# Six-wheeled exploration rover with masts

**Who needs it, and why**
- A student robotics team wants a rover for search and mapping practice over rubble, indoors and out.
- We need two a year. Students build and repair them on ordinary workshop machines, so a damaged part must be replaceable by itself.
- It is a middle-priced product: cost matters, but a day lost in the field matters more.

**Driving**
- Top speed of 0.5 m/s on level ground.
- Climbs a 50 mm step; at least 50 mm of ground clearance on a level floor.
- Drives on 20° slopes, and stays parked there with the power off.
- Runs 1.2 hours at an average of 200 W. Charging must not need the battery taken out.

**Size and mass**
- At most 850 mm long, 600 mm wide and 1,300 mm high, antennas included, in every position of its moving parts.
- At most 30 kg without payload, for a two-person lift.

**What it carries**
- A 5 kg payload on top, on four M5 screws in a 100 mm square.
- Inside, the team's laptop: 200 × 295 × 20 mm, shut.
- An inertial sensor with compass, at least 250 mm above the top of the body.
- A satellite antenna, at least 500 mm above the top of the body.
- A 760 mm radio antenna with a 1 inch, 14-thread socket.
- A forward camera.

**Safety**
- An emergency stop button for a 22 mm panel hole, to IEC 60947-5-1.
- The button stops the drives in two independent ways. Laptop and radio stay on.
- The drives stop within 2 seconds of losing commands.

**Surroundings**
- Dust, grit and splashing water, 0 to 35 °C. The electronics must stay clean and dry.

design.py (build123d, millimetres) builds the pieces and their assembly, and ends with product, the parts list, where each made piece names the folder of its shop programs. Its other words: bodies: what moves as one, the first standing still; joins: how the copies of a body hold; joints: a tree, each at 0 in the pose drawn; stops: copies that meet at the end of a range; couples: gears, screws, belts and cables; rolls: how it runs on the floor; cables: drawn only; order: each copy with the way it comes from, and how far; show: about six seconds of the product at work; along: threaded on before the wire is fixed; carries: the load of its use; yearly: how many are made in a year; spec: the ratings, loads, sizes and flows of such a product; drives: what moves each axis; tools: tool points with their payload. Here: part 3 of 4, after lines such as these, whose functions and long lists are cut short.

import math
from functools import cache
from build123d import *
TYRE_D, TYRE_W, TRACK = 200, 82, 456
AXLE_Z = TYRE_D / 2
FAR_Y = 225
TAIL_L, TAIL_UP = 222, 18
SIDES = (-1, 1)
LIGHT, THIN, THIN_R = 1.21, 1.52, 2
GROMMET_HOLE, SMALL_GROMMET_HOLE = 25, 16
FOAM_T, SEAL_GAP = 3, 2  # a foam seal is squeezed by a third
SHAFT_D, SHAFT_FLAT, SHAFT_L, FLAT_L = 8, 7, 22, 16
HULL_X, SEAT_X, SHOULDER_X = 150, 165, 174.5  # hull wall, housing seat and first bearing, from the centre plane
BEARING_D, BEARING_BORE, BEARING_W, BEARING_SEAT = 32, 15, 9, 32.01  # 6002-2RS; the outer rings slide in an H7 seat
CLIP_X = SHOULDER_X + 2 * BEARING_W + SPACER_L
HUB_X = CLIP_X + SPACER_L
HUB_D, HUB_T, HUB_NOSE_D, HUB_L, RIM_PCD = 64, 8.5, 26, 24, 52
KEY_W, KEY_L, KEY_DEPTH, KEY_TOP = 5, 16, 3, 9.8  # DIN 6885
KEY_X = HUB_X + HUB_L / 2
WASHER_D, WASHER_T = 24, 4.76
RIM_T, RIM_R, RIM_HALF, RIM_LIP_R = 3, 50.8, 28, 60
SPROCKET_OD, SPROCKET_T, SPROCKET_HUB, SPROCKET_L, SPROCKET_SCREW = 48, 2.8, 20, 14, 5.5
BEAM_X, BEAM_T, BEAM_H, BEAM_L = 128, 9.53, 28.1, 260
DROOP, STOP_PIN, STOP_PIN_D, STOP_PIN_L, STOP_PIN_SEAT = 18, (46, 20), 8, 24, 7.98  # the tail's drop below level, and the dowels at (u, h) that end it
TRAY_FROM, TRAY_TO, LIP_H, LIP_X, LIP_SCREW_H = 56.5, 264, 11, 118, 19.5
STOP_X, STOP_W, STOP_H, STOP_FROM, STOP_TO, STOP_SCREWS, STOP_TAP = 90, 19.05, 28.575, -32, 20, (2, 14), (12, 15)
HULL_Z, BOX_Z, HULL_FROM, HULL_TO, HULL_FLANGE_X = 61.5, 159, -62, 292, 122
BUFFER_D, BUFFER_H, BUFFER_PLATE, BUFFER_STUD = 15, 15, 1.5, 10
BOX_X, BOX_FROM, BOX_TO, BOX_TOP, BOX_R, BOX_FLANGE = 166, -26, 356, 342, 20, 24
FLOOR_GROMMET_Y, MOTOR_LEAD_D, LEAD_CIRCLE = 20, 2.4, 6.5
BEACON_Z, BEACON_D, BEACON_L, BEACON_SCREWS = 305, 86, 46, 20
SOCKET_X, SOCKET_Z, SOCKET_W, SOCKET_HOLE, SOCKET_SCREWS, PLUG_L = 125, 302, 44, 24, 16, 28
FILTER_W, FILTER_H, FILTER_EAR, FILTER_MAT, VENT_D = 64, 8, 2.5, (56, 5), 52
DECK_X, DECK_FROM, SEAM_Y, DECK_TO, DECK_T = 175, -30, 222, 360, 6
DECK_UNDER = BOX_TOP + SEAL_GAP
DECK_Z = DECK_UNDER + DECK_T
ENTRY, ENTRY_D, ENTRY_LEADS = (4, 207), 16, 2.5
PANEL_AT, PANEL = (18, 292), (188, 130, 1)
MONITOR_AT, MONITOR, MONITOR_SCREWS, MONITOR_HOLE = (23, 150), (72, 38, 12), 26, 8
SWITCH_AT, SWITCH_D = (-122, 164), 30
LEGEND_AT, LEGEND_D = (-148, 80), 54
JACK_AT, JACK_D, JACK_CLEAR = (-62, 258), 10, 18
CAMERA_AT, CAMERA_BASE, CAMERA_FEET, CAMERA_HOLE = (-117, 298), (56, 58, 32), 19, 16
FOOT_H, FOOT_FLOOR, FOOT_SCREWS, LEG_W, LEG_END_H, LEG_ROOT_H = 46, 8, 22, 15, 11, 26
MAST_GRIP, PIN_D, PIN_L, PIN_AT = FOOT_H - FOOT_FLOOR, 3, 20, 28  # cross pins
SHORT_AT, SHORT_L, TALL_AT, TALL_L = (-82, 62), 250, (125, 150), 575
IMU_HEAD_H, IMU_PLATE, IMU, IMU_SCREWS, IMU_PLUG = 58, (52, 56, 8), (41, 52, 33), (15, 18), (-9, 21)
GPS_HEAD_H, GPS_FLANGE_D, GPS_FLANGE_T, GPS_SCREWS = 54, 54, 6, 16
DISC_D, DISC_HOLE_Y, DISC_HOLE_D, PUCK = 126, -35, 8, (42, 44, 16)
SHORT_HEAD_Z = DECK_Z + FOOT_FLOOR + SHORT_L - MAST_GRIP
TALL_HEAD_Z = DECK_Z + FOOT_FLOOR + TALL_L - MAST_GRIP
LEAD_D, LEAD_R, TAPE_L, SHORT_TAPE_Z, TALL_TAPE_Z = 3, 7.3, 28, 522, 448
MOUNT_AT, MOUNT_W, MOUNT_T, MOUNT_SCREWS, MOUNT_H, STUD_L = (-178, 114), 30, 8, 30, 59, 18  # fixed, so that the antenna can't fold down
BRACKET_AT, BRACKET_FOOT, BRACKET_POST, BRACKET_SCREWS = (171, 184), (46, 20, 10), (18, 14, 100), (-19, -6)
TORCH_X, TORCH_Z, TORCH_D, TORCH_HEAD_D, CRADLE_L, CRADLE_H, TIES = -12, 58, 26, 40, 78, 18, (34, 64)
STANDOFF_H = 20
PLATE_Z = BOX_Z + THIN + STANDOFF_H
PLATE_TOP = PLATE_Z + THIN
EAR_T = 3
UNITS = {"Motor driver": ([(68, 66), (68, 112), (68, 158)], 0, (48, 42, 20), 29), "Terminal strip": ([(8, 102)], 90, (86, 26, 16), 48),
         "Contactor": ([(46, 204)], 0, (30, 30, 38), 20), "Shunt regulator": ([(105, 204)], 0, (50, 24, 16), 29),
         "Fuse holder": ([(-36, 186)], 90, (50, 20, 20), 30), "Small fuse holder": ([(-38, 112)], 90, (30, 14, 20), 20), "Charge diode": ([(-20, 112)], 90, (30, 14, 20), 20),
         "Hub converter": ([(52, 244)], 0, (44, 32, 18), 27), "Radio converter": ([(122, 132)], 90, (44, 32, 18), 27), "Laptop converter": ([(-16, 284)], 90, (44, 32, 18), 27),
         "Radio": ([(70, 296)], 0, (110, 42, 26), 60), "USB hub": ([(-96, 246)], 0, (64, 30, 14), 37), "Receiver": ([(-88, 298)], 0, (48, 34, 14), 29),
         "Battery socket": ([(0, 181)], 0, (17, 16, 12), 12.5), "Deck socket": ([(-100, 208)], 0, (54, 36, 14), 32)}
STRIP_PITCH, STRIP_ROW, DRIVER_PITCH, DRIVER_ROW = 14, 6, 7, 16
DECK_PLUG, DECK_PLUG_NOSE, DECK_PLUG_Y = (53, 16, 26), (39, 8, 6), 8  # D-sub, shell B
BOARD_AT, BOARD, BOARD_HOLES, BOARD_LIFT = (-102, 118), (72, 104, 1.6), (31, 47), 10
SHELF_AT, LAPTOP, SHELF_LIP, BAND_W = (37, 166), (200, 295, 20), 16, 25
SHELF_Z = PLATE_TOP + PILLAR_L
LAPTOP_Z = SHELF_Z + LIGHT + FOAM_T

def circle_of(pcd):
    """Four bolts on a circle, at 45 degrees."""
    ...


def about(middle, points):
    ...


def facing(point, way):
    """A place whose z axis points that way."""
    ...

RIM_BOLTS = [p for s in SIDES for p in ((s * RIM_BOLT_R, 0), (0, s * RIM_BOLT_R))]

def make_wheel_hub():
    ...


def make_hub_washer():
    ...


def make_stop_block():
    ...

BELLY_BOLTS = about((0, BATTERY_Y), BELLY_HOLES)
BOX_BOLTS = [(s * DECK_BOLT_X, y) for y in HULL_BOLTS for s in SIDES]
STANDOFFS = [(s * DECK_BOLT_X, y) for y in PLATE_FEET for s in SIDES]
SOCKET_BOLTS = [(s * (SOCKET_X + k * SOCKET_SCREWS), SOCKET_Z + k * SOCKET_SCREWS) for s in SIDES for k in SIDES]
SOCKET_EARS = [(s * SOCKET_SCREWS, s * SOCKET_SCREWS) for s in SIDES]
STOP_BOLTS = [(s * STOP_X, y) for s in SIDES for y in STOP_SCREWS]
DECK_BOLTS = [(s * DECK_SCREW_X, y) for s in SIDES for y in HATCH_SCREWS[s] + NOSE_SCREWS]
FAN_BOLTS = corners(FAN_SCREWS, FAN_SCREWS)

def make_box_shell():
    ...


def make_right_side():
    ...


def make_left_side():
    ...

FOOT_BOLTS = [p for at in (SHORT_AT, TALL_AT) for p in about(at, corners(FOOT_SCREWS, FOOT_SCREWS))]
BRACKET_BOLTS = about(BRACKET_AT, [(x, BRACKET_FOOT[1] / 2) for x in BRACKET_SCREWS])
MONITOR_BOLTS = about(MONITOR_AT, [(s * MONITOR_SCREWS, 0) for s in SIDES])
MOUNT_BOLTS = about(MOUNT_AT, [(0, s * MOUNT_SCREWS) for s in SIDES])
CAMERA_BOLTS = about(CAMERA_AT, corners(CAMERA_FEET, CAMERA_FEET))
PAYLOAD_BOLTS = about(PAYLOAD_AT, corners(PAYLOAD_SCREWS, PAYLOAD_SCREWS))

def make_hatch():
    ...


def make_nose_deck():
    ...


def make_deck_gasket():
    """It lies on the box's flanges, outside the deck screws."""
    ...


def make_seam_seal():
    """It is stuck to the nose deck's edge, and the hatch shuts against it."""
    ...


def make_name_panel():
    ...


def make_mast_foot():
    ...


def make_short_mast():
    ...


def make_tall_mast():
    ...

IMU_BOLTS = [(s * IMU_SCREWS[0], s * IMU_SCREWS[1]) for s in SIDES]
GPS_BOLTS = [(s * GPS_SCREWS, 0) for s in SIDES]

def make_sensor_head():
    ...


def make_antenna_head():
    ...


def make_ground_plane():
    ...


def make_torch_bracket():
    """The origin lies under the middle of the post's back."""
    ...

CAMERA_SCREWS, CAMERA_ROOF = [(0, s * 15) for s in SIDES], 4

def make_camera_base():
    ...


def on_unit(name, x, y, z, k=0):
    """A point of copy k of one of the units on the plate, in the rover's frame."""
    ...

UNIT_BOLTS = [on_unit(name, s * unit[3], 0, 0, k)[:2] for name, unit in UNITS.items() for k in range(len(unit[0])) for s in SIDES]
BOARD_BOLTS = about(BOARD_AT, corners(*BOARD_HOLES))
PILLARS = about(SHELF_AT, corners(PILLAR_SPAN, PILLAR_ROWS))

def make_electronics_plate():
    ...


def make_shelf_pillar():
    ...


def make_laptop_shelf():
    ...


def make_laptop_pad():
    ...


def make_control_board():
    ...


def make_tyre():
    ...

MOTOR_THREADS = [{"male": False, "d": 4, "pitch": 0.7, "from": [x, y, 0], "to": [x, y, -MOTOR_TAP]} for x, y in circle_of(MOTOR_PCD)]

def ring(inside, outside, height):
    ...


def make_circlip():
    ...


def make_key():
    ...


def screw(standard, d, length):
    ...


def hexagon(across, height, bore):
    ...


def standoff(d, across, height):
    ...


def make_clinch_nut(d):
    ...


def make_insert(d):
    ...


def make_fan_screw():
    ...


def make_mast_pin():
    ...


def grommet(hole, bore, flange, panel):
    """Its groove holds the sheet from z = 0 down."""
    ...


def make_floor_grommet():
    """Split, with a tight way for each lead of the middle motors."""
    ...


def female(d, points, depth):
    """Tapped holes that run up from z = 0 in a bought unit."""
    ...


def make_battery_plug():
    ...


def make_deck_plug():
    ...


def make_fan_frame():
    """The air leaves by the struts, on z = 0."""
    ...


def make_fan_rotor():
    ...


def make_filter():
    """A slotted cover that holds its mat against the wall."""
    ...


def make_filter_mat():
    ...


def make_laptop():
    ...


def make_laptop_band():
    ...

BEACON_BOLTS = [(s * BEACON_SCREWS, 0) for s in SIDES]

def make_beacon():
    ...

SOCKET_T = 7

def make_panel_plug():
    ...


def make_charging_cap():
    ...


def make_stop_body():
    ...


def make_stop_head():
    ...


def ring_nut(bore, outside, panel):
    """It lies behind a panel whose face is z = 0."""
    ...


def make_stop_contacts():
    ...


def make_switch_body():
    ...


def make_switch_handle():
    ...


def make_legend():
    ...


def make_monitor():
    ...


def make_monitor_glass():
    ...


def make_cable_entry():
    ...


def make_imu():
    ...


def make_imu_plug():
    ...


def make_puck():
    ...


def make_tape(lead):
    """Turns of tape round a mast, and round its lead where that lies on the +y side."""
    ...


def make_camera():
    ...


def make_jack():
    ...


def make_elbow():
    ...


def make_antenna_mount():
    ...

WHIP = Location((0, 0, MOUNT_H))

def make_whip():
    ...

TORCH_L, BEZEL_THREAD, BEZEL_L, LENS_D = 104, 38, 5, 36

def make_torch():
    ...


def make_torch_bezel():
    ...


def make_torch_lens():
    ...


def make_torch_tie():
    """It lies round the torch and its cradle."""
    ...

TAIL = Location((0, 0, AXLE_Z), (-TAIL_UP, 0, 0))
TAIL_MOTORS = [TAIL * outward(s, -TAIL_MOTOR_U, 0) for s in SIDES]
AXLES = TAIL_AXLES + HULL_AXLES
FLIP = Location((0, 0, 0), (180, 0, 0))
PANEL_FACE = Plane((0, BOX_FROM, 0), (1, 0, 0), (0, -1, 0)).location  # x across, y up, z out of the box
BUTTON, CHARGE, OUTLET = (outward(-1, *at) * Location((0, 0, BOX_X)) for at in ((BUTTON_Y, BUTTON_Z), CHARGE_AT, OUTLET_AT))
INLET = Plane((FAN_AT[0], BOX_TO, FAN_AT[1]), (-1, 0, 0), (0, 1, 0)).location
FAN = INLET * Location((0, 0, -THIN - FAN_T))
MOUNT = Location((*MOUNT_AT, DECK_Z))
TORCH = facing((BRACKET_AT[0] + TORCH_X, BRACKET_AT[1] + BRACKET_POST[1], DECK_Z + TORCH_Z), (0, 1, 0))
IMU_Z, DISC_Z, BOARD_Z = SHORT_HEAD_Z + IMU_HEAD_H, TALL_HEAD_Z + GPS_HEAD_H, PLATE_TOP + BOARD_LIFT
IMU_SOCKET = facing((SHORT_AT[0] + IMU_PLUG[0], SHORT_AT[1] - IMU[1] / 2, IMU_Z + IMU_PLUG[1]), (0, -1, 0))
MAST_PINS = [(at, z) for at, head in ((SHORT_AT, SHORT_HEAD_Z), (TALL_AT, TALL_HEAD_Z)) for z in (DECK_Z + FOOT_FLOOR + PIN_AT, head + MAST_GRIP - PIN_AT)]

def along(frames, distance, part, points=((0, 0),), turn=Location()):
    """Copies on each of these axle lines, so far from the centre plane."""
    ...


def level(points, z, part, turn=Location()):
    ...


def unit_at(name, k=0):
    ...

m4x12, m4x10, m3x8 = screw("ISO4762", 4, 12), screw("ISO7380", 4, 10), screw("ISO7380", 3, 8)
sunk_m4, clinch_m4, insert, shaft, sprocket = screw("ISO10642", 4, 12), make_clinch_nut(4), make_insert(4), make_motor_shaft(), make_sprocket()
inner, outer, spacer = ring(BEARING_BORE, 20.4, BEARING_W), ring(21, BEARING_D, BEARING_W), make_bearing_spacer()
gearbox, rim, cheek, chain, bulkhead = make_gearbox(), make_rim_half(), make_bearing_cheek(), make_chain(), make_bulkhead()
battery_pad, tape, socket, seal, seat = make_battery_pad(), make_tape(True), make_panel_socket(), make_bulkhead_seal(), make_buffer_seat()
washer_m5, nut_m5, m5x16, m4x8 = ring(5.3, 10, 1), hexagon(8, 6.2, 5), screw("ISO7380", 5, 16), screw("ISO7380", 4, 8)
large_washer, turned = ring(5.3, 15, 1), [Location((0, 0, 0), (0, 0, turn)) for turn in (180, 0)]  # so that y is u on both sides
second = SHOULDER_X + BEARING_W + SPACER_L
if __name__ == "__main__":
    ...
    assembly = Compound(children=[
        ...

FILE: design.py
        *along(AXLES, SHOULDER_X, outer) + along(AXLES, second, outer),  # Bearing outer ring
        *along(AXLES, SHOULDER_X + BEARING_W, spacer) + along(AXLES, CLIP_X, spacer),  # Bearing spacer
        *along(AXLES, CLIP_X, make_circlip()),  # Circlip
        *along(AXLES, KEY_X, make_key(), [(BEARING_BORE / 2 - KEY_DEPTH, 0)], Location((0, 0, 0), (0, 90, 0))),  # Key
        *along(AXLES, HUB_X, make_wheel_hub()),  # Wheel hub
        *along(AXLES, HUB_X + HUB_L, make_hub_washer()),  # Hub washer
        *along(AXLES, HUB_X + HUB_L + WASHER_T, m5x16),  # Hub screw
        *along(AXLES, TRACK / 2, rim, turn=FLIP) + along(AXLES, TRACK / 2, rim),  # Rim half
        *along(AXLES, TRACK / 2, make_tyre()),  # Tyre
        *along(AXLES, TRACK / 2 + RIM_T, washer_m5, RIM_BOLTS) + along(AXLES, TRACK / 2 - RIM_T, washer_m5, RIM_BOLTS, FLIP),  # Rim washer
        *along(AXLES, TRACK / 2 + RIM_T + 1, m5x16, RIM_BOLTS),  # Rim bolt
        *along(AXLES, TRACK / 2 - RIM_T - 1, nut_m5, RIM_BOLTS, FLIP),  # Rim nut
        *along(AXLES, TRACK / 2 + RIM_T, ring(6.4, 12, 1.6), circle_of(RIM_PCD)),  # Wheel washer
        *along(AXLES, TRACK / 2 + RIM_T + 1.6, screw("ISO7380", 6, 16), circle_of(RIM_PCD)),  # Wheel bolt

        Location((0, 0, BOX_Z)) * make_box_shell(),  # Box shell-1
        Location((-BOX_X, 0, BOX_Z)) * make_left_side(),  # Left side-1
        Location((BOX_X, 0, BOX_Z)) * make_right_side(),  # Right side-1
        *level(DECK_BOLTS, BOX_TOP - THIN, clinch_m4, FLIP),  # Deck nut
        *level([(s * STOP_X, 0) for s in SIDES], BOX_Z, make_stop_block()),  # Stop block
        *level(STOP_BOLTS, BOX_Z + THIN, m4x12),  # Stop screw
        *level(BOX_BOLTS, BOX_Z + THIN, m4x10),  # Box screw
        Location((0, FLOOR_GROMMET_Y, BOX_Z + THIN)) * make_floor_grommet(),  # Floor grommet-1
        PANEL_FACE * Location((0, BEACON_Z)) * make_beacon(),  # Beacon-1
        *[PANEL_FACE * p for p in level(about((0, BEACON_Z), BEACON_BOLTS), -THIN, m4x10, FLIP)],  # Beacon screw
        *[PANEL_FACE * Location((s * SOCKET_X, SOCKET_Z, 0), (0, 0, 45 - s * 45)) * socket for s in SIDES],  # Panel socket
        *[PANEL_FACE * Location((s * SOCKET_X, SOCKET_Z, SOCKET_T), (0, 0, 45 - s * 45)) * make_panel_plug() for s in SIDES],  # Panel plug
        *[PANEL_FACE * p for p in level(SOCKET_BOLTS, -THIN, screw("ISO7380", 3, 6), FLIP)],  # Socket screw
        CHARGE * socket,  # Charging socket-1
        *[CHARGE * p for p in level(SOCKET_EARS, -THIN, screw("ISO7380", 3, 6), FLIP)],  # Charging screw
        CHARGE * Location((0, 0, SOCKET_T)) * make_charging_cap(),  # Charging cap-1
        FAN * make_fan_frame(),  # Fan frame-1
        FAN * make_fan_rotor(),  # Fan rotor-1
        *[place * make_filter() for place in (INLET, OUTLET)],  # Filter
        *[place * make_filter_mat() for place in (INLET, OUTLET)],  # Filter mat
        *[INLET * p for p in level(FAN_BOLTS, FILTER_EAR, make_fan_screw())],  # Fan screw
        *[OUTLET * p for p in level(FAN_BOLTS, -THIN, clinch_m4, FLIP)],  # Outlet nut
        *[OUTLET * p for p in level(FAN_BOLTS, FILTER_EAR, m4x8)],  # Outlet screw
        BUTTON * make_stop_body(),  # Stop button body-1
        BUTTON * make_stop_head(),  # Stop button head-1
        BUTTON * Location((0, 0, 2 - THIN)) * ring_nut(22, 29, 2),  # Stop button nut-1
        BUTTON * make_stop_contacts(),  # Stop button contacts-1

        *level(STANDOFFS, BOX_Z + THIN, standoff(4, 7, STANDOFF_H)),  # Standoff
        Location((0, 0, PLATE_Z)) * make_electronics_plate(),  # Electronics plate-1
        *level(STANDOFFS, PLATE_TOP, m4x8),  # Plate screw
        *level(UNIT_BOLTS + BOARD_BOLTS, PLATE_Z, make_clinch_nut(3), FLIP),  # Plate nut
        Location((0, FAR_Y, PLATE_TOP)) * grommet(GROMMET_HOLE, 19, 31, 2),  # Grommet-1
        *[unit_at("Motor driver", k) for k in range(3)],  # Motor driver
        unit_at("Terminal strip"),  # Terminal strip-1
        unit_at("Contactor"),  # Contactor-1
        unit_at("Fuse holder"),  # Fuse holder-1
        unit_at("Hub converter"),  # Hub converter-1
        unit_at("Radio converter"),  # Radio converter-1
        unit_at("Radio"),  # Radio-1
        unit_at("USB hub"),  # USB hub-1
        unit_at("Receiver"),  # Receiver-1
        unit_at("Battery socket"),  # Battery socket-1
        unit_at("Small fuse holder"),  # Small fuse holder-1
        unit_at("Shunt regulator"),  # Shunt regulator-1
        unit_at("Charge diode"),  # Charge diode-1
        unit_at("Laptop converter"),  # Laptop converter-1
        unit_at("Deck socket"),  # Deck socket-1
        Location(on_unit("Deck socket", 0, DECK_PLUG_Y, UNITS["Deck socket"][2][2])) * make_deck_plug(),  # Deck plug-1
        Location(on_unit("Battery socket", 0, 0, 0)) * make_battery_plug(),  # Battery plug-1
        *level(UNIT_BOLTS, PLATE_TOP + EAR_T, m3x8),  # Unit screw
        *level(BOARD_BOLTS, PLATE_TOP, standoff(3, 5.5, BOARD_LIFT)),  # Board standoff
        Location((*BOARD_AT, BOARD_Z)) * make_control_board(),  # Control board-1
        *level(BOARD_BOLTS, BOARD_Z + BOARD[2], screw("ISO7380", 3, 6)),  # Board screw
        *level(PILLARS, PLATE_TOP, make_shelf_pillar()),  # Shelf pillar
        *level(PILLARS, PLATE_Z, m4x10, FLIP) + level(PILLARS, SHELF_Z + LIGHT, m4x10),  # Pillar screw
        Location((*SHELF_AT, SHELF_Z)) * make_laptop_shelf(),  # Laptop shelf-1
        Location((*SHELF_AT, SHELF_Z + LIGHT)) * make_laptop_pad(),  # Laptop pad-1
        Location((*SHELF_AT, LAPTOP_Z)) * make_laptop(),  # Laptop-1
        Location((*SHELF_AT, SHELF_Z)) * make_laptop_band(),  # Laptop band-1

        Location((0, (BOX_FROM + BOX_TO) / 2, BOX_TOP)) * make_deck_gasket(),  # Deck gasket-1
        Location((0, 0, DECK_UNDER)) * make_hatch(),  # Hatch-1
        Location((0, 0, DECK_UNDER)) * make_nose_deck(),  # Nose deck-1
        Location((0, SEAM_Y, DECK_UNDER + DECK_T / 2), (90, 0, 0)) * make_seam_seal(),  # Seam seal-1
        *level(DECK_BOLTS, BOX_TOP, ring(4.3, 10, SEAL_GAP)),  # Deck spacer
        *level(PAYLOAD_BOLTS, DECK_UNDER, make_insert(5), FLIP),  # Payload insert
        *level(PAYLOAD_BOLTS, DECK_Z, screw("ISO4026", 5, 6)),  # Blanking screw
        *level(DECK_BOLTS, DECK_Z, ring(4.3, 9, 0.8)),  # Deck washer
        *level(DECK_BOLTS, DECK_Z + 0.8, screw("ISO7380", 4, 16)),  # Deck screw
        Location((*PANEL_AT, DECK_Z)) * make_name_panel(),  # Name panel-1
        Location((*ENTRY, DECK_Z)) * make_cable_entry(),  # Cable entry-1
        Location((*LEGEND_AT, DECK_Z)) * make_legend(),  # Stop legend-1
        Location((*MONITOR_AT, DECK_Z)) * make_monitor(),  # Battery monitor-1
        Location((*MONITOR_AT, DECK_Z + MONITOR[2] - 2)) * make_monitor_glass(),  # Monitor glass-1
        *level(MONITOR_BOLTS, DECK_UNDER, screw("ISO10642", 3, 12), FLIP),  # Monitor screw
        Location((*SWITCH_AT, DECK_Z)) * make_switch_body(),  # Main switch body-1
        Location((*SWITCH_AT, DECK_Z)) * make_switch_handle(),  # Main switch handle-1
        Location((*SWITCH_AT, DECK_Z)) * ring_nut(SWITCH_D, SWITCH_D + 8, DECK_T),  # Main switch nut-1
        *level([SHORT_AT, TALL_AT], DECK_Z, make_mast_foot()),  # Mast foot
        *level(FOOT_BOLTS + BRACKET_BOLTS + CAMERA_BOLTS, DECK_Z, insert, FLIP),  # Insert
        *level(FOOT_BOLTS + BRACKET_BOLTS + CAMERA_BOLTS, DECK_UNDER, sunk_m4, FLIP),  # Fitting screw
        Location((*SHORT_AT, DECK_Z + FOOT_FLOOR)) * make_short_mast(),  # Short mast-1
        Location((*TALL_AT, DECK_Z + FOOT_FLOOR)) * make_tall_mast(),  # Tall mast-1
        *[facing((at[0] - PIN_L / 2, at[1], z), (1, 0, 0)) * make_mast_pin() for at, z in MAST_PINS],  # Mast pin
        Location((*SHORT_AT, SHORT_HEAD_Z)) * make_sensor_head(),  # Sensor head-1
        Location((*SHORT_AT, IMU_Z)) * make_imu(),  # Inertial sensor-1
        IMU_SOCKET * make_imu_plug(),  # Sensor plug-1
        *level(about(SHORT_AT, IMU_BOLTS), IMU_Z - IMU_PLATE[2], screw("ISO7380", 3, 12), FLIP),  # Sensor screw
        Location((*TALL_AT, TALL_HEAD_Z)) * make_antenna_head(),  # Antenna head-1
        Location((*TALL_AT, DISC_Z)) * make_ground_plane(),  # Ground plane-1
        Location((TALL_AT[0], TALL_AT[1] + DISC_HOLE_Y, DISC_Z + THIN)) * grommet(DISC_HOLE_D, 5, 12, THIN),  # Disc grommet-1
        Location((*TALL_AT, DISC_Z + THIN)) * make_puck(),  # Satellite antenna-1
        *level(about(TALL_AT, GPS_BOLTS), DISC_Z - GPS_FLANGE_T, screw("ISO7380", 3, 12), FLIP),  # Antenna screw
        *[Location((*at, z)) * tape for at, z in ((SHORT_AT, SHORT_TAPE_Z), (TALL_AT, TALL_TAPE_Z))],  # Lead tape
        Location((*SHORT_AT, DECK_Z + FOOT_H)) * make_tape(False),  # Foot tape-1
        MOUNT * make_antenna_mount(),  # Antenna mount-1
        *level(MOUNT_BOLTS, DECK_Z + MOUNT_T, screw("ISO7380", 5, 25)),  # Mount screw
        *level(MOUNT_BOLTS, DECK_UNDER, large_washer, FLIP),  # Mount washer
        *level(MOUNT_BOLTS, DECK_UNDER - 1, nut_m5, FLIP),  # Mount nut
        MOUNT * WHIP * make_whip(),  # Whip antenna-1
        Location((*JACK_AT, DECK_Z)) * make_jack(),  # Antenna jack-1
        Location((*JACK_AT, DECK_UNDER - 3)) * hexagon(14, 3, JACK_D),  # Jack nut-1
        Location((*JACK_AT, DECK_Z)) * make_elbow(),  # Antenna plug-1
        Location((*BRACKET_AT, DECK_Z)) * make_torch_bracket(),  # Torch bracket-1
        TORCH * make_torch(),  # Torch body-1

        TORCH * Location((0, 0, TORCH_L)) * make_torch_bezel(),  # Torch bezel-1
        TORCH * Location((0, 0, TORCH_L + BEZEL_L)) * make_torch_lens(),  # Torch lens-1
        *level(about(BRACKET_AT, [(TORCH_X, y) for y in TIES]), DECK_Z + TORCH_Z, make_torch_tie()),  # Torch tie
        Location((*CAMERA_AT, DECK_Z)) * make_camera_base(),  # Camera base-1
        Location((*CAMERA_AT, DECK_Z + CAMERA_BASE[2])) * make_camera(),  # Camera-1
        *level(about(CAMERA_AT, CAMERA_SCREWS), DECK_Z + CAMERA_BASE[2] - CAMERA_ROOF, screw("ISO7380", 3, 10), FLIP),  # Camera screw
    ])

# ======== The product

def made(name, material, finish):
    return name, {"folder": name.lower().replace(" ", "_"), "material": material, "finish": finish}


def bought(name, what, finish, grams, material="steel", **more):
    return name, {"bought": what, "finish": finish, "grams": grams, "material": material, **more}


SHEET, BAR, STEEL, GREEN, SLATE = "aluminium 5052-H32", "aluminium 6061-T6", "stainless steel 420", "#6ee87e plastic", "#2c3b50 plastic"
GEAR_MOTOR = "planetary gear motor 42 mm, 24 V, 60 rpm, 5 N m"
HULL_MOTOR = GEAR_MOTOR + ", with encoder and power-off brake 0.06 N m 3 W under a sealed cover, flying leads"
TAIL_MOTOR = GEAR_MOTOR + ", sealed cover, flying leads with bullet plugs"
SUPPORT = "sealed ball bearing 6704-2RS, 20 x 27 x 4"
BUFFER = "rubber buffer mount 15 x 15 M4, one stud 10 mm, hard grade 70 Shore A"
FAN_UNIT = "axial fan 60 x 60 x 25, 12 V, 38 m3/h"
FILTER = "fan filter 60 mm with guard and washable mat"
STOP_BUTTON = "emergency stop button 22 mm, 40 mm head, twist release, 2 NC"
MAIN_SWITCH = "rotary battery isolator switch 48 V 50 A, 30 mm panel hole"
TORCH_UNIT = "LED spot lamp 24 V 3 W, torch body, plug-in two-core lead"
MONITOR_UNIT = "battery monitor 8 to 70 V with LCD"
JACK_UNIT = "TNC bulkhead jack 50 ohm"
TAPE = "self-adhesive rubber tape 28 mm, wound on"
STANDARD = {"CLINCH M4": ["Wall nut", "Flange nut", "Bulkhead nut", "Deck nut", "Outlet nut"], "CLINCH M3": ["Plate nut", "Floor nut"], "STUD M4x12": ["Stud"],
            "INSERT M4x6": ["Insert"], "INSERT M5x6": ["Payload insert"], "ISO10511 M4": ["Clamp nut"], "ISO7040 M5": ["Mount nut", "Rim nut"], "BEARING 6002": ["Bearing inner ring", "Bearing outer ring"],
            "ISO4762 M4x12": ["Sleeve screw", "Motor screw", "Housing screw", "Stop screw"], "ISO4762 M4x20": ["End bar screw"], "ISO4762 M5x45": ["Stay screw"],
            "ISO7380 M3x6": ["Socket screw", "Charging screw", "Board screw"], "ISO7380 M3x8": ["Lip screw", "Guard screw", "Unit screw"], "ISO7380 M3x10": ["Camera screw"],
            "ISO7380 M3x12": ["Sensor screw", "Antenna screw"], "ISO7380 M4x8": ["Plate screw", "Outlet screw"],
            "ISO7380 M4x10": ["Bulkhead screw", "Tail motor screw", "Box screw", "Beacon screw", "Pillar screw"], "ISO7380 M4x12": ["Seat screw"], "ISO7380 M4x16": ["Cheek screw"],
            "ISO7380 M5x12": ["Post screw"], "ISO7380 M5x16": ["Hub screw", "Rim bolt"], "ISO7380 M5x20": ["Cap screw"], "ISO7380 M5x25": ["Mount screw"], "ISO7380 M5x35": ["Slide screw"],
            "ISO7380 M6x16": ["Wheel bolt", "Bumper screw"], "ISO10642 M3x10": ["Belly screw"], "ISO10642 M3x12": ["Monitor screw"], "ISO10642 M4x12": ["Fitting screw"],
            "ISO10642 M4x20": ["Root bar screw"], "ISO4026 M5x6": ["Sprocket screw"], "ISO7089 M5": ["Slide washer", "Rim washer"], "ISO7089 M6": ["Wheel washer"]}


def thread(male, d, pitch, start, end):
    return {"male": male, "d": d, "pitch": pitch, "from": [0, 0, start], "to": [0, 0, end]}


PIECES = dict([
    *[made(name, SHEET, "aluminium") for name in ("Hull", "Belly plate", "Battery clamp", "Motor plate", "Motor guard", "Tail tray", "Box shell", "Left side", "Right side",
                                                  "Electronics plate", "Laptop shelf", "Ground plane")],
    made("Bulkhead", SHEET, "black paint"),
    *[made(name, BAR, "aluminium") for name in ("Left beam", "Right beam", "End bar", "Root bar", "End cap", "Post cap", "Bearing cheek", "Cheek stay", "Bearing bridge", "Tail post", "Stop block",
                                                "Buffer seat", "Bumper bar", "Motor sleeve", "Bearing housing", "Bearing spacer", "Wheel hub", "Hub washer", "Shelf pillar", "Short mast", "Tall mast")],
    *[made(name, STEEL, "stainless steel") for name in ("Motor axle", "Chain axle", "Drive coupling")],
    made("Pivot bush", "acetal (POM)", "black plastic"),
    made("Hatch", "ASA", SLATE), made("Nose deck", "ASA", SLATE), made("Name panel", "ASA", "white plastic"),
    *[made(name, "foam", "black foam") for name in ("Battery pad", "Laptop pad", "Bulkhead seal", "Belly gasket", "Deck gasket", "Seam seal")], made("Post pad", "rubber EPDM", "black rubber"),
    *[made(name, "PETG", GREEN) for name in ("Mast foot", "Sensor head", "Antenna head", "Torch bracket")],
    made("Camera base", "PETG", "#3a4250 plastic"), made("Control board", "FR4", "green"),
    *[(name, {"bought": size}) for size, names in STANDARD.items() for name in names],
    ("Deck screw", {"bought": "ISO7380 M4x16", "finish": "blackened steel"}), ("Deck washer", {"bought": "ISO7089 M4", "finish": "blackened steel"}),
    ("Blanking screw", {"bought": "ISO4026 M5x6", "finish": "blackened steel"}),
    bought("Deck spacer", "nylon spacer for M4, 4.3 x 10 x 2", "black plastic", 0.15, "PA6"),
    bought("Belly spacer", "nylon spacer for M3, 3.2 x 6 x 2", "black plastic", 0.05, "PA6"),
    bought("Bridge spacer", "aluminium round spacer M5 x 15, plain, outside 10", "aluminium", 2.3, "aluminium"),
    bought("Stop pin", "hardened dowel pin 8 m6 x 24, steel, ISO 8734", "ground steel", 9.5, "hardened steel, 60 HRC"),
    bought("Buffer base", BUFFER, "zinc steel", 2.9, "zinc steel", threads=[thread(True, 4, 0.7, 0, -BUFFER_STUD)]),
    bought("Buffer", BUFFER, "black rubber", 2.4, "rubber NR"), bought("Buffer plate", BUFFER, "zinc steel", 2, "zinc steel"),
    bought("Support inner ring", SUPPORT, "steel", 2, "bearing steel 100Cr6"), bought("Support outer ring", SUPPORT, "steel", 4, "bearing steel 100Cr6"),
    *[bought(name, "large or penny washer ISO7093 M5, 15 x 1, zinc steel", "zinc steel", 1.2, "mild steel") for name in ("Post washer", "Mount washer")],
    *[bought(name, "cable tie 3.6 x 140, nylon", "white plastic", 0.3, "PA6", flexible=True) for name in ("Lead tie", "Upper tie")],
    bought("Tyre", "ribbed pneumatic tyre 8 x 3.00-4, 200 x 82, with inner tube and angled valve", "#59616d rubber", 540, "rubber NR"),
    bought("Rim half", "half of a split nylon rim 2.10-4, holes for four rim bolts and four wheel bolts", "light grey plastic", 70, "PA6-GF30"),
    bought("Gearbox", HULL_MOTOR, "steel", 350, threads=MOTOR_THREADS), bought("Motor", HULL_MOTOR, "black paint", 405), bought("Motor shaft", HULL_MOTOR, "steel", 12),
    bought("Tail gearbox", TAIL_MOTOR, "steel", 350, threads=MOTOR_THREADS), bought("Tail motor", TAIL_MOTOR, "black paint", 345), bought("Tail motor shaft", TAIL_MOTOR, "steel", 12),
    bought("Sprocket", "sprocket 04C-1, 22 teeth, D-bore 8 x 7, hub 20 k6, M5 set screw", "steel", 55, "steel C45",
           threads=[{"male": False, "d": 5, "pitch": 0.8, "from": [SPROCKET_HUB / 2, 0, SPROCKET_SCREW], "to": [SHAFT_FLAT - SHAFT_D / 2, 0, SPROCKET_SCREW]}]),
    bought("Chain", "roller chain 04C-1, simplex, 56 pitches", "blackened steel", 50),
    bought("Circlip", "bore circlip DIN 472 32 x 1.2, groove 33.7 x 1.3", "blackened spring steel", 2.3, "spring steel", flexible=True),
    bought("Key", "parallel key DIN6885 A 5 x 5 x 16, steel C45", "bright steel", 2.9, "steel C45"),
    bought("Standoff", "male-female hexagon standoff M4 x 20 + 8, 7 across flats, brass", "brass", 7, "brass", threads=[thread(True, 4, 0.7, -1.05, -8), thread(False, 4, 0.7, STANDOFF_H, STANDOFF_H - 8)]),
    bought("Board standoff", "male-female hexagon standoff M3 x 10 + 6, 5.5 across flats, brass", "brass", 2, "brass", threads=[thread(True, 3, 0.5, -0.75, -6), thread(False, 3, 0.5, BOARD_LIFT, BOARD_LIFT - 6)]),
    bought("Grommet", "rubber grommet for a 25 mm hole, 25 x 19, 2 mm panel", "black rubber", 3, "rubber", flexible=True),
    bought("Floor grommet", "split sealing grommet for a 25 mm hole, six ways of 2.4 mm", "black rubber", 4, "rubber", flexible=True),
    bought("Tray grommet", "rubber grommet for a 16 mm hole, 16 x 12, 2 mm panel", "black rubber", 1.5, "rubber", flexible=True),
    bought("Disc grommet", "rubber grommet for an 8 mm hole, 8 x 5, 1.5 mm panel", "black rubber", 0.4, "rubber", flexible=True),
    bought("Mast pin", "slotted spring pin ISO 8752 3 x 20, heavy duty, 6.32 kN", "oiled spring steel", 0.7, "spring steel", flexible=True),
    bought("Cable entry", "split sealing grommet for a 16 mm hole, two ways of 3 mm", "black rubber", 3, "rubber", flexible=True),
    bought("Battery", "LiFePO4 battery 25.6 V 10 Ah, 30 A, with protection board (BMS) and thermistor", "#27478f plastic", 2500, "cells"),
    bought("Motor driver", "dual DC motor driver 6 to 34 V, 2 x 7.5 A, current limit and sensing on each channel, serial and enable inputs", "black anodised aluminium", 40, "aluminium"),
    bought("Terminal strip", "barrier terminal strip, 6 ways, 45 A, with three bridges", "black plastic", 70, "PBT-GF30 V0"),
    bought("Contactor", "DC power relay, 24 V coil, 1 NO, 60 A", "black plastic", 45, "PBT-GF30 V0"),
    bought("Fuse holder", "fuse holder with MIDI fuse 30 A 58 V", "dark red plastic", 30, "PBT-GF30 V0"),
    bought("Small fuse holder", "fuse holder with blade fuse 7.5 A 32 V", "black plastic", 15, "PBT-GF30 V0"),
    bought("Shunt regulator", "shunt regulator, clamps at 30 V, with brake resistor 10 ohm 50 W", "gold", 45, "aluminium"),
    bought("Charge diode", "ideal diode module 40 V with blade fuse 10 A", "black plastic", 20, "PBT-GF30 V0"),
    bought("Laptop converter", "DC-DC converter 24 V to 19 V 3 A", "aluminium", 55, "aluminium"),
    bought("Deck socket", "mixed D-sub socket 13W3 on a base: two contacts of 40 A, one coaxial, ten for signals", "grey plastic", 25, "PBT-GF30 V0"),
    bought("Deck plug", "mixed D-sub plug 13W3 with latching hood", "grey plastic", 25, "PBT-GF30 V0"),
    bought("Fan frame", FAN_UNIT, "black plastic", 38, "PBT-GF30"), bought("Fan rotor", FAN_UNIT, "dark grey plastic", 26, "PBT-GF30"),
    bought("Filter", FILTER, "black plastic", 9, "ABS"), bought("Filter mat", FILTER, "black foam", 0.4, "foam"),
    bought("Fan screw", "self-tapping fan screw 5 x 10", "zinc steel", 1.7, "mild steel", threads=[thread(True, 5, -1.8, 0, -10)]),
    bought("Charging cap", "rubber cap for the panel socket", "black rubber", 4, "rubber", flexible=True),
    bought("Battery socket", "panel socket XT60, 2 poles, 60 A", "yellow plastic", 7, "PA6"), bought("Battery plug", "keyed plug XT60, 2 poles, 60 A", "yellow plastic", 4, "PA6"),
    bought("Charging socket", "keyed panel socket with shrouded contacts, 2 poles, 30 A", "black plastic", 22, "PA6-GF30", threads=female(3, SOCKET_EARS, SOCKET_T - 1)),
    bought("Hub converter", "DC-DC converter 24 V to 5 V 3 A", "aluminium", 45, "aluminium"), bought("Radio converter", "DC-DC converter 24 V to 12 V 2 A", "aluminium", 45, "aluminium"),
    bought("Radio", "Ethernet radio modem 2.4 GHz, 12 V 6 W", "light grey plastic", 150, "ABS"), bought("USB hub", "powered USB hub, 4 ports, 5 V", "black plastic", 45, "ABS"),
    bought("Receiver", "GNSS receiver, USB 5 V 0.5 W", "blue plastic", 35, "ABS"),
    bought("Laptop", "11.6 inch laptop, 19 V 45 W supply, with its own battery", "dark grey plastic", 1150, "PC-ABS"), bought("Laptop band", "hook-and-loop strap 25 x 700", "black fabric", 18, "fabric", flexible=True),
    bought("Beacon", "LED flashing beacon 24 V 2 W, red dome 86 mm", "#c8102a plastic", 95, "PC", threads=female(4, BEACON_BOLTS, 10)),
    bought("Panel socket", "keyed panel socket, 6 poles, 20 A", "black plastic", 22, "PA6-GF30", threads=female(3, SOCKET_EARS, SOCKET_T - 1)),
    bought("Panel plug", "keyed latching plug, 6 poles, 20 A", "black plastic", 20, "PA6-GF30"),
    bought("Stop button body", STOP_BUTTON, "black plastic", 14, "PA6", threads=[thread(True, 22, 1.5, -13, -0.5)]), bought("Stop button head", STOP_BUTTON, "red plastic", 14, "PA6"),
    bought("Stop button nut", STOP_BUTTON, "grey plastic", 4, "PA6", threads=[thread(False, 22, 1.5, -8, -2)]), bought("Stop button contacts", STOP_BUTTON, "grey plastic", 28, "PA6"),
    bought("Stop legend", "yellow legend ring for a stop button, self-adhesive", "#e6d21e plastic", 1, "PVC"),
    bought("Main switch body", MAIN_SWITCH, "black plastic", 60, "PA6-GF30", threads=[thread(True, SWITCH_D, 1.5, -20, -0.5)]), bought("Main switch handle", MAIN_SWITCH, "#d8323c plastic", 7, "PA6"),
    bought("Main switch nut", MAIN_SWITCH, "black plastic", 4, "PA6", threads=[thread(False, SWITCH_D, 1.5, -DECK_T - 6, -DECK_T)]),
    bought("Battery monitor", MONITOR_UNIT, "#3d8be0 plastic", 25, "ABS", threads=female(3, [(s * MONITOR_SCREWS, 0) for s in SIDES], 8)), bought("Monitor glass", MONITOR_UNIT, "#46546a plastic", 6, "glass"),
    bought("Inertial sensor", "inertial sensor with compass (AHRS), USB 5 V 0.5 W", "#e2451e paint", 70, "aluminium", threads=female(3, IMU_BOLTS, 8)),
    bought("Sensor plug", "keyed push-pull plug, 7 poles", "nickel", 12, "brass"),
    bought("Satellite antenna", "active GNSS patch antenna, screw mount", "#707888 plastic", 50, "ABS", threads=female(3, GPS_BOLTS, 7)),
    bought("Lead tape", TAPE, "black rubber", 4, "rubber"), bought("Foot tape", TAPE, "black rubber", 3, "rubber"),
    bought("Antenna mount", "nylon fixed mount for marine antennas, 1 inch stud", "white plastic", 80, "PA6", threads=[thread(True, 25.4, 1.81, MOUNT_H, MOUNT_H + STUD_L)]),
    bought("Whip antenna", "marine glass-fibre antenna 2.4 GHz, 8 dBi, 760 mm, 1 inch ferrule", "white plastic", 260, "glass fibre", threads=[thread(False, 25.4, 1.81, 0, 18)]),
    bought("Antenna jack", JACK_UNIT, "nickel", 14, "brass", threads=[thread(True, JACK_D, 0.75, -DECK_T - 8, -0.5), thread(True, JACK_D, 0.9, 3, 10)]),
    bought("Jack nut", JACK_UNIT, "nickel", 2, "brass", threads=[thread(False, JACK_D, 0.75, 0, 3)]),
    bought("Antenna plug", "TNC elbow plug 50 ohm", "nickel", 18, "brass", threads=[thread(False, JACK_D, 0.9, 3.5, 10)]),
    bought("Torch body", TORCH_UNIT, "#e3d81c plastic", 95, "ABS", threads=[thread(True, BEZEL_THREAD, 1, TORCH_L, TORCH_L + BEZEL_L)]),
    bought("Torch bezel", TORCH_UNIT, "white plastic", 10, "ABS", threads=[thread(False, BEZEL_THREAD, 1, 0, BEZEL_L)]), bought("Torch lens", TORCH_UNIT, "clear", 12, "PC"),
    bought("Torch tie", "cable tie 3.6 x 140, yellow", "#e3d81c plastic", 0.6, "PA6", flexible=True),
    bought("Camera", "USB camera 5 V 1 W, wide-angle lens", "black plastic", 80, "ABS", threads=female(3, CAMERA_SCREWS, 8)),
])


def copies(piece, first=1, last=None):
    return [f"{piece}-{k}" for k in range(first, (last or first) + 1)]


def one(*pieces, k=1):
    return [f"{piece}-{k}" for piece in pieces]


def two(piece, k):
    return copies(piece, 2 * k - 1, 2 * k)


def four(piece, k):
    return copies(piece, 4 * k - 3, 4 * k)


def on_tail(x, u, h):
    return tuple((TAIL * Location((x, -u, h))).position)


# ---- Bodies and joints. Wheels 1 and 2 are on the tail, 3 and 4 in the middle, 5 and 6 at the nose; odd ones are on the left.
WHEELS = {k: f"{('left', 'right')[(k + 1) % 2]} {('tail', 'middle', 'nose')[(k - 1) // 2]} wheel" for k in range(1, 7)}
ROTORS = {1: "left tail motor", 2: "right tail motor"}
FORWARD_TURN = [-1, 0, 0]
WHEEL_TORQUE, WHEEL_SPEED = 5, 60 * 6  # rated at 2.8 A; the speed is without load
HULL_PEAK, TAIL_PEAK = 8, 5  # each motor has a driver channel of its own, limited to 4.5 A in the hull and 2.8 A in the tail


def wheel_body(k):
    drive = one("Chain axle", k=k) + one("Sprocket", "Sprocket screw", k=k + 2) if k < 3 else one("Motor shaft", "Drive coupling", "Motor axle", k=k - 2)
    pairs = [name for n in (k, k + 6) for name in one("Bearing inner ring", "Bearing spacer", "Rim half", k=n)]
    bolts = [name for piece in ("Wheel washer", "Wheel bolt", "Rim washer", "Rim bolt", "Rim nut") for name in four(piece, k)] + four("Rim washer", k + 6)
    return drive + pairs + bolts + one("Key", "Wheel hub", "Hub washer", "Hub screw", "Tyre", k=k)


BODIES = {"hull": ["Hull-1"],
          "tail": [*one("Left beam", "Right beam", "End bar", "Root bar", "Tail tray", "Tray grommet", "Lead tie", "Upper tie", "Motor guard", "End cap", "Post cap", "Tail post", "Post pad"),
                   *[name for piece in ("Pivot bush", "Bearing cheek", "Cheek stay", "Stay screw", "Stop pin", "Post washer", "Post screw", "Motor plate", "Tail gearbox", "Tail motor", "Bearing bridge",
                                        "Support outer ring", "Chain", "Bearing housing", "Circlip", "Bearing outer ring") for name in two(piece, 1)],
                   *[name for piece in ("End bar screw", "Root bar screw", "Cap screw", "Cheek screw", "Bridge spacer", "Slide washer", "Slide screw", "Guard screw") for name in four(piece, 1)],
                   *copies("Bearing outer ring", 7, 8), *copies("Lip screw", 1, 6), *copies("Tail motor screw", 1, 8), *copies("Housing screw", 1, 8)],
          **{name: wheel_body(k) for k, name in WHEELS.items()},
          **{name: one("Tail motor shaft", "Sprocket", "Sprocket screw", "Support inner ring", k=k) for k, name in ROTORS.items()},
          "stop button": ["Stop button head-1"], "main switch": ["Main switch handle-1"], "fan": ["Fan rotor-1"]}

# The tail rises until its tray meets the stop blocks, and drops until its stop pins lie on the buffers.
LIP_BEND = Vector(TRAY_FROM + THIN + THIN_R, BEAM_H - THIN_R)
TAIL_HIGH = math.degrees(math.acos((THIN + THIN_R - STOP_FROM) / LIP_BEND.length) - math.atan2(LIP_BEND.Y, LIP_BEND.X)) - TAIL_UP
TAIL_LOW = -DROOP - TAIL_UP


def hinge(name, on, frame, x):
    return {"name": name, "type": "hinge", "on": on, "moves": name, "at": list((frame * Location((0, 0, x))).position), "axis": FORWARD_TURN}


JOINTS = [{"name": "tail", "type": "hinge", "on": "hull", "moves": "tail", "at": [0, 0, AXLE_Z], "axis": FORWARD_TURN, "range": [round(TAIL_LOW, 1), round(TAIL_HIGH, 1)], "holds_by": "load"},
          *[hinge(name, "tail" if k < 3 else "hull", AXLES[k - 1], CLIP_X) for k, name in WHEELS.items()],
          *[hinge(name, "tail", TAIL_MOTORS[k - 1], BEAM_X) for k, name in ROTORS.items()],
          {"name": "fan", "type": "hinge", "on": "hull", "moves": "fan", "at": list(FAN.position), "axis": [0, 1, 0]},
          {"name": "stop button", "type": "slide", "on": "hull", "moves": "stop button", "at": list(BUTTON.position), "axis": [1, 0, 0], "range": [0, 5], "holds_by": one("Stop button body", "Stop button head")},
          {"name": "main switch", "type": "hinge", "on": "hull", "moves": "main switch", "at": [*SWITCH_AT, DECK_Z], "axis": [0, 0, 1], "range": [0, 90], "holds_by": one("Main switch body", "Main switch handle")}]

# Every screw of the tail, the drives, the wheels and the belly plate goes in with medium threadlocker, which is not listed as a join
JOINS = [*[[nut, "Hull-1", "press"] for nut in copies("Wall nut", 1, 16) + copies("Flange nut", 1, 10) + copies("Floor nut", 1, len(BELLY_BOLTS))],
         *[[stud, "Belly plate-1", "press"] for stud in copies("Stud", 1, 4)],
         *[[nut, f"Bulkhead-{k % 4 // 2 + 1}", "press"] for k, nut in enumerate(copies("Bulkhead nut", 1, 8))],
         *[[nut, side, "press"] for k, side in enumerate(one("Left side", "Right side"), 1) for nut in four("Deck nut", k)],
         *[[nut, "Electronics plate-1", "press"] for nut in copies("Plate nut", 1, len(UNIT_BOLTS + BOARD_BOLTS))],
         *[[nut, "Left side-1", "press"] for nut in four("Outlet nut", 1)],
         *[[side, "Box shell-1", "weld"] for side in one("Left side", "Right side")],  # TIG corner seams
         *[[part, beam, "press"] for k, beam in enumerate(one("Left beam", "Right beam"), 1) for part in one("Pivot bush", "Stop pin", k=k)],
         *[[f"Bearing inner ring-{n}", f"Chain axle-{k}" if k < 3 else f"Motor axle-{k - 2}", "press"] for k in WHEELS for n in (k, k + 6)],
         *[[f"Support inner ring-{k}", f"Sprocket-{k}", "press"] for k in ROTORS],
         *[[f"Circlip-{k}", f"Bearing housing-{k}", "snap"] for k in WHEELS],
         ["Floor grommet-1", "Box shell-1", "snap"], ["Grommet-1", "Electronics plate-1", "snap"],
         ["Tray grommet-1", "Tail tray-1", "snap"], ["Disc grommet-1", "Ground plane-1", "snap"], ["Cable entry-1", "Hatch-1", "snap"],
         *[[insert, piece, "press"] for piece, first, last in (("Mast foot-1", 1, 4), ("Mast foot-2", 5, 8), ("Torch bracket-1", 9, 10), ("Camera base-1", 11, 14)) for insert in copies("Insert", first, last)],  # knurled and melted in
         *[[insert, "Hatch-1", "press"] for insert in four("Payload insert", 1)],
         *[[f"Mast pin-{k}", tube, "press"] for k, tube in enumerate(["Short mast-1"] * 2 + ["Tall mast-1"] * 2, 1)],
         *[[a, b, "glue"] for a, b in (("Battery pad-1", "Belly plate-1"), ("Battery pad-2", "Belly plate-1"), ("Laptop pad-1", "Laptop shelf-1"), ("Post pad-1", "Tail post-1"), ("Name panel-1", "Nose deck-1"), ("Stop legend-1", "Hatch-1"),
                                        ("Monitor glass-1", "Battery monitor-1"), ("Lead tape-1", "Short mast-1"), ("Foot tape-1", "Short mast-1"), ("Lead tape-2", "Tall mast-1"))],
         *[[f"Bulkhead seal-{k}", f"Bulkhead-{k}", "glue"] for k in (1, 2)], ["Seam seal-1", "Nose deck-1", "glue"],
         *[[part, "Belly plate-1", "glue"] for part in ["Belly gasket-1"] + copies("Belly spacer", 1, len(BELLY_BOLTS))],
         *[["Deck gasket-1", piece, "glue"] for piece in one("Box shell", "Left side", "Right side")],
         *[[spacer, side, "glue"] for k, side in enumerate(one("Left side", "Right side"), 1) for spacer in four("Deck spacer", k)],
         *[["Laptop band-1", piece, "tie"] for piece in one("Laptop", "Laptop shelf")],  # closed by hook and loop
         *[[tie, piece, "tie"] for tie in copies("Torch tie", 1, 2) for piece in one("Torch body", "Torch bracket")],
         *[[f"Panel plug-{k}", f"Panel socket-{k}", "press"] for k in (1, 2)], ["Sensor plug-1", "Inertial sensor-1", "press"], ["Deck plug-1", "Deck socket-1", "press"],  # these plugs latch, and pull out by hand
         ["Charging cap-1", "Charging socket-1", "press"],
         ["Battery plug-1", "Battery socket-1", "press"]]  # held by its sprung contacts

# ---- Order of assembly
ABOVE, BELOW, LEFT, RIGHT, BACK, AHEAD = (0, 0, 1), (0, 0, -1), (-1, 0, 0), (1, 0, 0), (0, -1, 0), (0, 1, 0)
TAIL_ABOVE, TAIL_BACK = (tuple(Vector(way).rotate(Axis.X, -TAIL_UP)) for way in (ABOVE, BACK))
TAIL_BELOW, TAIL_AHEAD = (tuple(-Vector(way)) for way in (TAIL_ABOVE, TAIL_BACK))
OUT, IN = {1: LEFT, 0: RIGHT}, {1: RIGHT, 0: LEFT}  # by the wheel's number, odd or even


def put(names, way=None, travel=30):
    names = [names] if isinstance(names, str) else names
    return {"put": names, "from": way, "travel": travel} if way else {"put": names}


def reach_in(names, *moves):
    return {"put": names, "path": moves}


def wound(name):
    return {"put": [name], "in_place": "wound"}


def group(name, steps, way, travel):
    return [{"group": name, "steps": steps}, put("@" + name, way, travel)]


def bearing_steps(k, axle):
    """The bearings are pressed onto the bare axle, which stands on its head; then all slide into the housing."""
    out = OUT[k % 2]
    steps = [put(axle), put(one("Bearing inner ring", "Bearing outer ring", k=k), out, 80), put(f"Bearing spacer-{k}", out, 70), put(one("Bearing inner ring", "Bearing outer ring", k=k + 6), out, 60)]
    return [put(f"Bearing housing-{k}"), *group(f"axle {k}", steps, out, 80), put(f"Circlip-{k}", out, 50)]


def cartridge_steps(k):
    """The finished bearing unit slips over the coupling by hand."""
    n, out = k - 2, OUT[k % 2]
    steps = [put(f"Motor sleeve-{n}"), put(one("Gearbox", "Motor", "Motor shaft", k=n), IN[k % 2], 70), put(four("Motor screw", n), out), put(f"Drive coupling-{n}", out),
             *group(f"bearing unit {k}", bearing_steps(k, f"Motor axle-{n}"), out, 30), put(four("Housing screw", k), out, 90)]
    return [*group(f"drive {k}", steps, out, 160), put(four("Sleeve screw", n), out, 100)]


def beam_steps(k):
    return [put(("Left beam-1", "Right beam-1")[k - 1]), put(one("Pivot bush", "Stop pin", k=k), OUT[k % 2])]


def motor_steps(k):
    """A tail motor goes in from outside, on its plate. Its sprocket gets the bearing before it goes onto the shaft."""
    out = OUT[k % 2]
    sprocket = [put(f"Sprocket-{k}"), put(one("Support inner ring", "Support outer ring", k=k), out)]
    steps = [put(f"Motor plate-{k}"), put(one("Tail gearbox", "Tail motor", "Tail motor shaft", k=k), IN[k % 2]), put(four("Tail motor screw", k), out),
             *group(f"motor sprocket {k}", sprocket, out, 30), put(f"Sprocket screw-{k}", TAIL_ABOVE)]
    return [*group(f"tail motor {k}", steps, out, 160), put(two("Bridge spacer", k), out), put(f"Bearing bridge-{k}", out), put(two("Slide washer", k), out), put(two("Slide screw", k), out, 40)]


def cheek_steps(k):
    out = OUT[k % 2]
    steps = [put(f"Bearing cheek-{k}"), *group(f"bearing unit {k}", bearing_steps(k, f"Chain axle-{k}"), out, 40), put(four("Housing screw", k), out, 90),
             put(f"Sprocket-{k + 2}", IN[k % 2]), put(f"Sprocket screw-{k + 2}", TAIL_ABOVE)]
    return [*group(f"tail axle {k}", steps, out, 50), put(two("Cheek screw", k), out, 100), put(f"Cheek stay-{k}", TAIL_ABOVE, 50), put(f"Stay screw-{k}", out, 120), wound(f"Chain-{k}")]


def wheel_steps(k):
    """The rim is bolted together and the tube pumped up before the wheel goes onto its hub."""
    out, inward = OUT[k % 2], IN[k % 2]
    wheel = [put(f"Tyre-{k}"), put(f"Rim half-{k}", inward, 80), put(f"Rim half-{k + 6}", out, 50), put(four("Rim washer", k), out, 50), put(four("Rim bolt", k), out, 60),
             put(four("Rim washer", k + 6), inward, 50), put(four("Rim nut", k), inward, 50)]
    return [put(f"Bearing spacer-{k + 6}", out, 45), put(f"Key-{k}", TAIL_ABOVE if k < 3 else ABOVE, 60), put(f"Wheel hub-{k}", out, 40), put(f"Hub washer-{k}", out), put(f"Hub screw-{k}", out),
            *group(f"wheel {k}", wheel, out, 90), put(four("Wheel washer", k), out, 60), put(four("Wheel bolt", k), out, 60)]


def bulkhead_steps(k, way):
    steps = [put(f"Bulkhead-{k}"), put(two("Bulkhead nut", k), RIGHT), put(two("Bulkhead nut", k + 2), LEFT), put(f"Bulkhead seal-{k}", way)]
    return group(f"bulkhead {k}", steps, way, 170)


def buffer_steps(k):
    return [put(f"Buffer seat-{k}", BACK), put(two("Seat screw", k), OUT[k % 2]), put(one("Buffer base", "Buffer", "Buffer plate", k=k), ABOVE, 90)]


def deck_screw_steps(*pairs):
    return [put(two(piece, k), ABOVE, 40) for k in pairs for piece in ("Deck washer", "Deck screw")]


def mast_steps(k, tube, head):
    return [put(f"Mast foot-{k}"), put(four("Insert", k), BELOW), put(tube, ABOVE, 50), put(f"Mast pin-{2 * k - 1}", RIGHT, 60), put(head, ABOVE, 50), put(f"Mast pin-{2 * k}", RIGHT, 60)]


TAIL_STEPS = [*beam_steps(1), put(one("End bar", "Root bar"), RIGHT, 30), *group("right beam", beam_steps(2), RIGHT, 30),
              *[put(two("End bar screw", k) + two("Root bar screw", k), OUT[k % 2], 45) for k in (1, 2)],
              *group("tray", [put("Tail tray-1"), put("Tray grommet-1", TAIL_ABOVE)], TAIL_ABOVE, 50), put(copies("Lip screw", 1, 3), TAIL_BACK), put(copies("Lip screw", 4, 6), TAIL_AHEAD, 110),
              put(one("End cap", "Post cap"), TAIL_BACK), put(copies("Cap screw", 1, 4), TAIL_BACK), *motor_steps(1), *motor_steps(2), *cheek_steps(1), *cheek_steps(2),
              wound("Lead tie-1"), wound("Upper tie-1"), put("Motor guard-1", TAIL_BELOW), put(four("Guard screw", 1), TAIL_BELOW),
              put("Tail post-1", TAIL_BACK), put(copies("Post washer", 1, 2), TAIL_BACK), put(copies("Post screw", 1, 2), TAIL_BACK, 40), put("Post pad-1", TAIL_BACK)]
BOX_STEPS = [put("Box shell-1"), *group("left wall", [put("Left side-1"), put(four("Deck nut", 1), BELOW, 190), put(four("Outlet nut", 1), RIGHT)], LEFT, 40),
             *group("right wall", [put("Right side-1"), put(four("Deck nut", 2), BELOW, 190)], RIGHT, 40),
             put(copies("Stop block", 1, 2), BELOW), put(copies("Stop screw", 1, 4), ABOVE, 200), put("Floor grommet-1", BELOW),
             put("Beacon-1", BACK), reach_in(copies("Beacon screw", 1, 2), (0, 50, 0), (0, 0, 70)), put(copies("Panel socket", 1, 2), BACK),
             put("Charging socket-1", LEFT), reach_in(copies("Charging screw", 1, 2), (50, 0, 0), (0, 0, 90)), put("Charging cap-1", LEFT),
             *[reach_in(two("Socket screw", k), (0, 50, 0), (-s * 30, 0, 0), (0, 0, 90)) for k, s in enumerate(SIDES, 1)],
             reach_in(one("Fan frame", "Fan rotor"), (0, -50, 0), (0, 0, 150)), put(one("Filter", "Filter mat"), AHEAD), put(four("Fan screw", 1), AHEAD),
             put(one("Filter", "Filter mat", k=2), LEFT), put(four("Outlet screw", 1), LEFT)]
PLATE_STEPS = [put("Electronics plate-1"), put(copies("Plate nut", 1, len(UNIT_BOLTS + BOARD_BOLTS)), BELOW), put("Grommet-1", ABOVE),
               put([name for piece, unit in UNITS.items() for name in copies(piece, 1, len(unit[0]))], ABOVE, 50), put(copies("Unit screw", 1, len(UNIT_BOLTS)), ABOVE, 60),
               put(copies("Board standoff", 1, 4), ABOVE, 60), put("Control board-1", ABOVE, 50), put(copies("Board screw", 1, 4), ABOVE, 50),
               put(copies("Shelf pillar", 1, 4), ABOVE, 50), put(copies("Pillar screw", 1, 4), BELOW)]
HATCH_STEPS = [put("Hatch-1"), put(four("Payload insert", 1), BELOW), put(four("Blanking screw", 1), ABOVE),
               put(one("Cable entry", "Stop legend"), ABOVE), put(one("Battery monitor", "Monitor glass"), ABOVE), put(copies("Monitor screw", 1, 2), BELOW),
               put(one("Main switch body", "Main switch handle"), ABOVE, 70), put("Main switch nut-1", BELOW, 60),
               *group("short mast", [*mast_steps(1, "Short mast-1", "Sensor head-1"), put("Inertial sensor-1", ABOVE), put(copies("Sensor screw", 1, 2), BELOW), put("Sensor plug-1", BACK),
                                     wound("Lead tape-1"), wound("Foot tape-1")], ABOVE, 30),
               *group("tall mast", [*mast_steps(2, "Tall mast-1", "Antenna head-1"), put("Ground plane-1", ABOVE), put("Disc grommet-1", ABOVE), put("Satellite antenna-1", ABOVE), put(copies("Antenna screw", 1, 2), BELOW),
                                    wound("Lead tape-2")], ABOVE, 30),
               *group("torch bracket", [put("Torch bracket-1"), put(copies("Insert", 9, 10), BELOW)], RIGHT, 50), put(copies("Fitting screw", 1, 10), BELOW),
               put("Antenna mount-1", ABOVE, 60), put(copies("Mount screw", 1, 2), ABOVE, 80), put(copies("Mount washer", 1, 2), BELOW), put(copies("Mount nut", 1, 2), BELOW)]
NOSE_STEPS = [put("Nose deck-1"), put("Seam seal-1", BACK), put("Name panel-1", ABOVE), put("Antenna jack-1", ABOVE), put("Jack nut-1", BELOW),
              *group("camera", [put("Camera base-1"), put(copies("Insert", 11, 14), BELOW), put("Camera-1", ABOVE), put(copies("Camera screw", 1, 2), BELOW, 50)], ABOVE, 30),
              put(copies("Fitting screw", 11, 14), BELOW)]
BATTERY_STEPS = [put("Belly plate-1"), put(copies("Stud", 1, 4), BELOW), put("Belly gasket-1", ABOVE), put(copies("Belly spacer", 1, len(BELLY_BOLTS)), ABOVE),
                 put(copies("Battery pad", 1, 2), ABOVE), put("Battery-1", ABOVE), put("Battery clamp-1", ABOVE, 100),
                 put(copies("Clamp nut", 1, 4), ABOVE, 100)]
# Clinch nuts are pressed straight into the flat blanks before these are folded; the steps show them going into the folded pieces
ORDER = [put("Hull-1"), put(copies("Wall nut", 1, 8), RIGHT), put(copies("Wall nut", 9, 16), LEFT),
         *[reach_in(copies("Flange nut", 1, 10)[k::2], (0, 0, -8), (-s * 40, 0, 0), (0, 0, 40)) for k, s in enumerate(SIDES)],
         reach_in(copies("Floor nut", 1, 3), (0, 0, 8), (40, 0, 0), (0, 0, 110)), reach_in(copies("Floor nut", 4, 6), (0, 0, 8), (-40, 0, 0), (0, 0, 110)),
         put(copies("Floor nut", 7, len(BELLY_BOLTS)), ABOVE, 110),
         *bulkhead_steps(1, BACK), *bulkhead_steps(2, AHEAD), put(four("Bulkhead screw", 1), LEFT), put(four("Bulkhead screw", 2), RIGHT),
         put("Bumper bar-1", AHEAD), put("Bumper screw-1", LEFT), put("Bumper screw-2", RIGHT), *buffer_steps(1), *buffer_steps(2),
         *group("tail", TAIL_STEPS, BACK, 100), *[step for k in range(3, 7) for step in cartridge_steps(k)],
         *group("box", BOX_STEPS, ABOVE, 60), put(copies("Box screw", 1, 6), ABOVE, 200), put(copies("Standoff", 1, 4), ABOVE, 200),
         *group("electronics", PLATE_STEPS, ABOVE, 180), put(copies("Plate screw", 1, 4), ABOVE, 180),
         put(one("Stop button body", "Stop button head"), LEFT), put("Stop button nut-1", RIGHT), put("Stop button contacts-1", RIGHT),
         put("Laptop shelf-1", ABOVE, 80), put(copies("Pillar screw", 5, 8), ABOVE, 80), put("Laptop pad-1", ABOVE, 80), put("Laptop-1", ABOVE, 80), wound("Laptop band-1"),
         put("Deck gasket-1", ABOVE), put(copies("Deck spacer", 1, 8), ABOVE), *group("nose deck", NOSE_STEPS, ABOVE, 40), *deck_screw_steps(2, 4),
         reach_in(["Deck plug-1"], (0, 0, 20), (0, -30, 0), (0, 0, 220)), *group("hatch", HATCH_STEPS, ABOVE, 100), *deck_screw_steps(1, 3),
         put(one("Torch body", "Torch bezel", "Torch lens"), AHEAD, 80), wound("Torch tie-1"), wound("Torch tie-2"),
         put("Whip antenna-1", ABOVE), put("Antenna plug-1", ABOVE), put(copies("Panel plug", 1, 2), BACK),
         *[step for k in WHEELS for step in wheel_steps(k)],
         put("Battery plug-1", BELOW, 140), *group("battery", BATTERY_STEPS, BELOW, 110), put(copies("Belly screw", 1, len(BELLY_BOLTS)), BELOW)]


# ---- Wiring

def cable(d, colour, *corners_of_run, tail_from=None):
    """A lead through these corners, bent to 3.3 diameters; from corner tail_from on it moves with the tail."""
    p = [Vector(c) for c in corners_of_run]
    ways = [(b - a).normalized() for a, b in zip(p, p[1:])]
    stations = [(0, p[0], ways[0])]
    for k in range(1, len(p) - 1):
        lead = max(3.3 * d * math.tan(math.radians(ways[k - 1].get_angle(ways[k])) / 2), 0.3 * min((p[k] - p[k - 1]).length, (p[k + 1] - p[k]).length, 40))
        stations += [(k, p[k] - ways[k - 1] * lead, ways[k - 1]), (k, p[k] + ways[k] * lead, ways[k])]
    stations.append((len(p) - 1, p[-1], ways[-1]))
    return {"d": d, "finish": f"{colour} plastic", "through": [["tail" if tail_from and k >= tail_from else "hull", list(at), list(way)] for k, at, way in stations]}


def arch(start, end, z, *via):
    """Up from one terminal, across at height z, and down to the other."""
    return [start, (*start[:2], z), *[(*p, z) for p in via], (*end[:2], z), end]


def joined(*leads):
    """One cable from runs that follow each other."""
    return {**leads[0], "through": [station for k, lead in enumerate(leads) for station in lead["through"][k > 0:]]}


def spiral(at, top, bottom, turns):
    """A lead wound down a mast, ending on its +y side."""
    steps, rise = round(6 * turns), (top - bottom) / turns / math.tau
    angles = [(math.pi / 2 + math.tau * turns * k / steps, bottom + (top - bottom) * k / steps) for k in range(steps, -1, -1)]
    return {"through": [None] + [["hull", [at[0] + LEAD_R * math.cos(a), at[1] + LEAD_R * math.sin(a), z], list(Vector(LEAD_R * math.sin(a), -LEAD_R * math.cos(a), -rise).normalized())] for a, z in angles[1:-1]]}


def top_of(name, x, y=0, k=0):
    return on_unit(name, x, y, UNITS[name][2][2], k)


def strip(way, side, shift=0):
    """The ways are bridged in pairs: 0 and 1 motor rail, 2 and 3 0 V, 4 and 5 25.6 V. Side -1 is the left row."""
    return on_unit("Terminal strip", (way - 2.5) * STRIP_PITCH + shift, -side * STRIP_ROW, UNITS["Terminal strip"][2][2] - 2)


def driver(axle, way):
    """Axle 0 is the tail's, 2 the nose's. Ways 0 to 5: left motor + and -, supply + and -, right motor + and -."""
    return on_unit("Motor driver", (way - 2.5) * DRIVER_PITCH, DRIVER_ROW, UNITS["Motor driver"][2][2] - 2, axle)
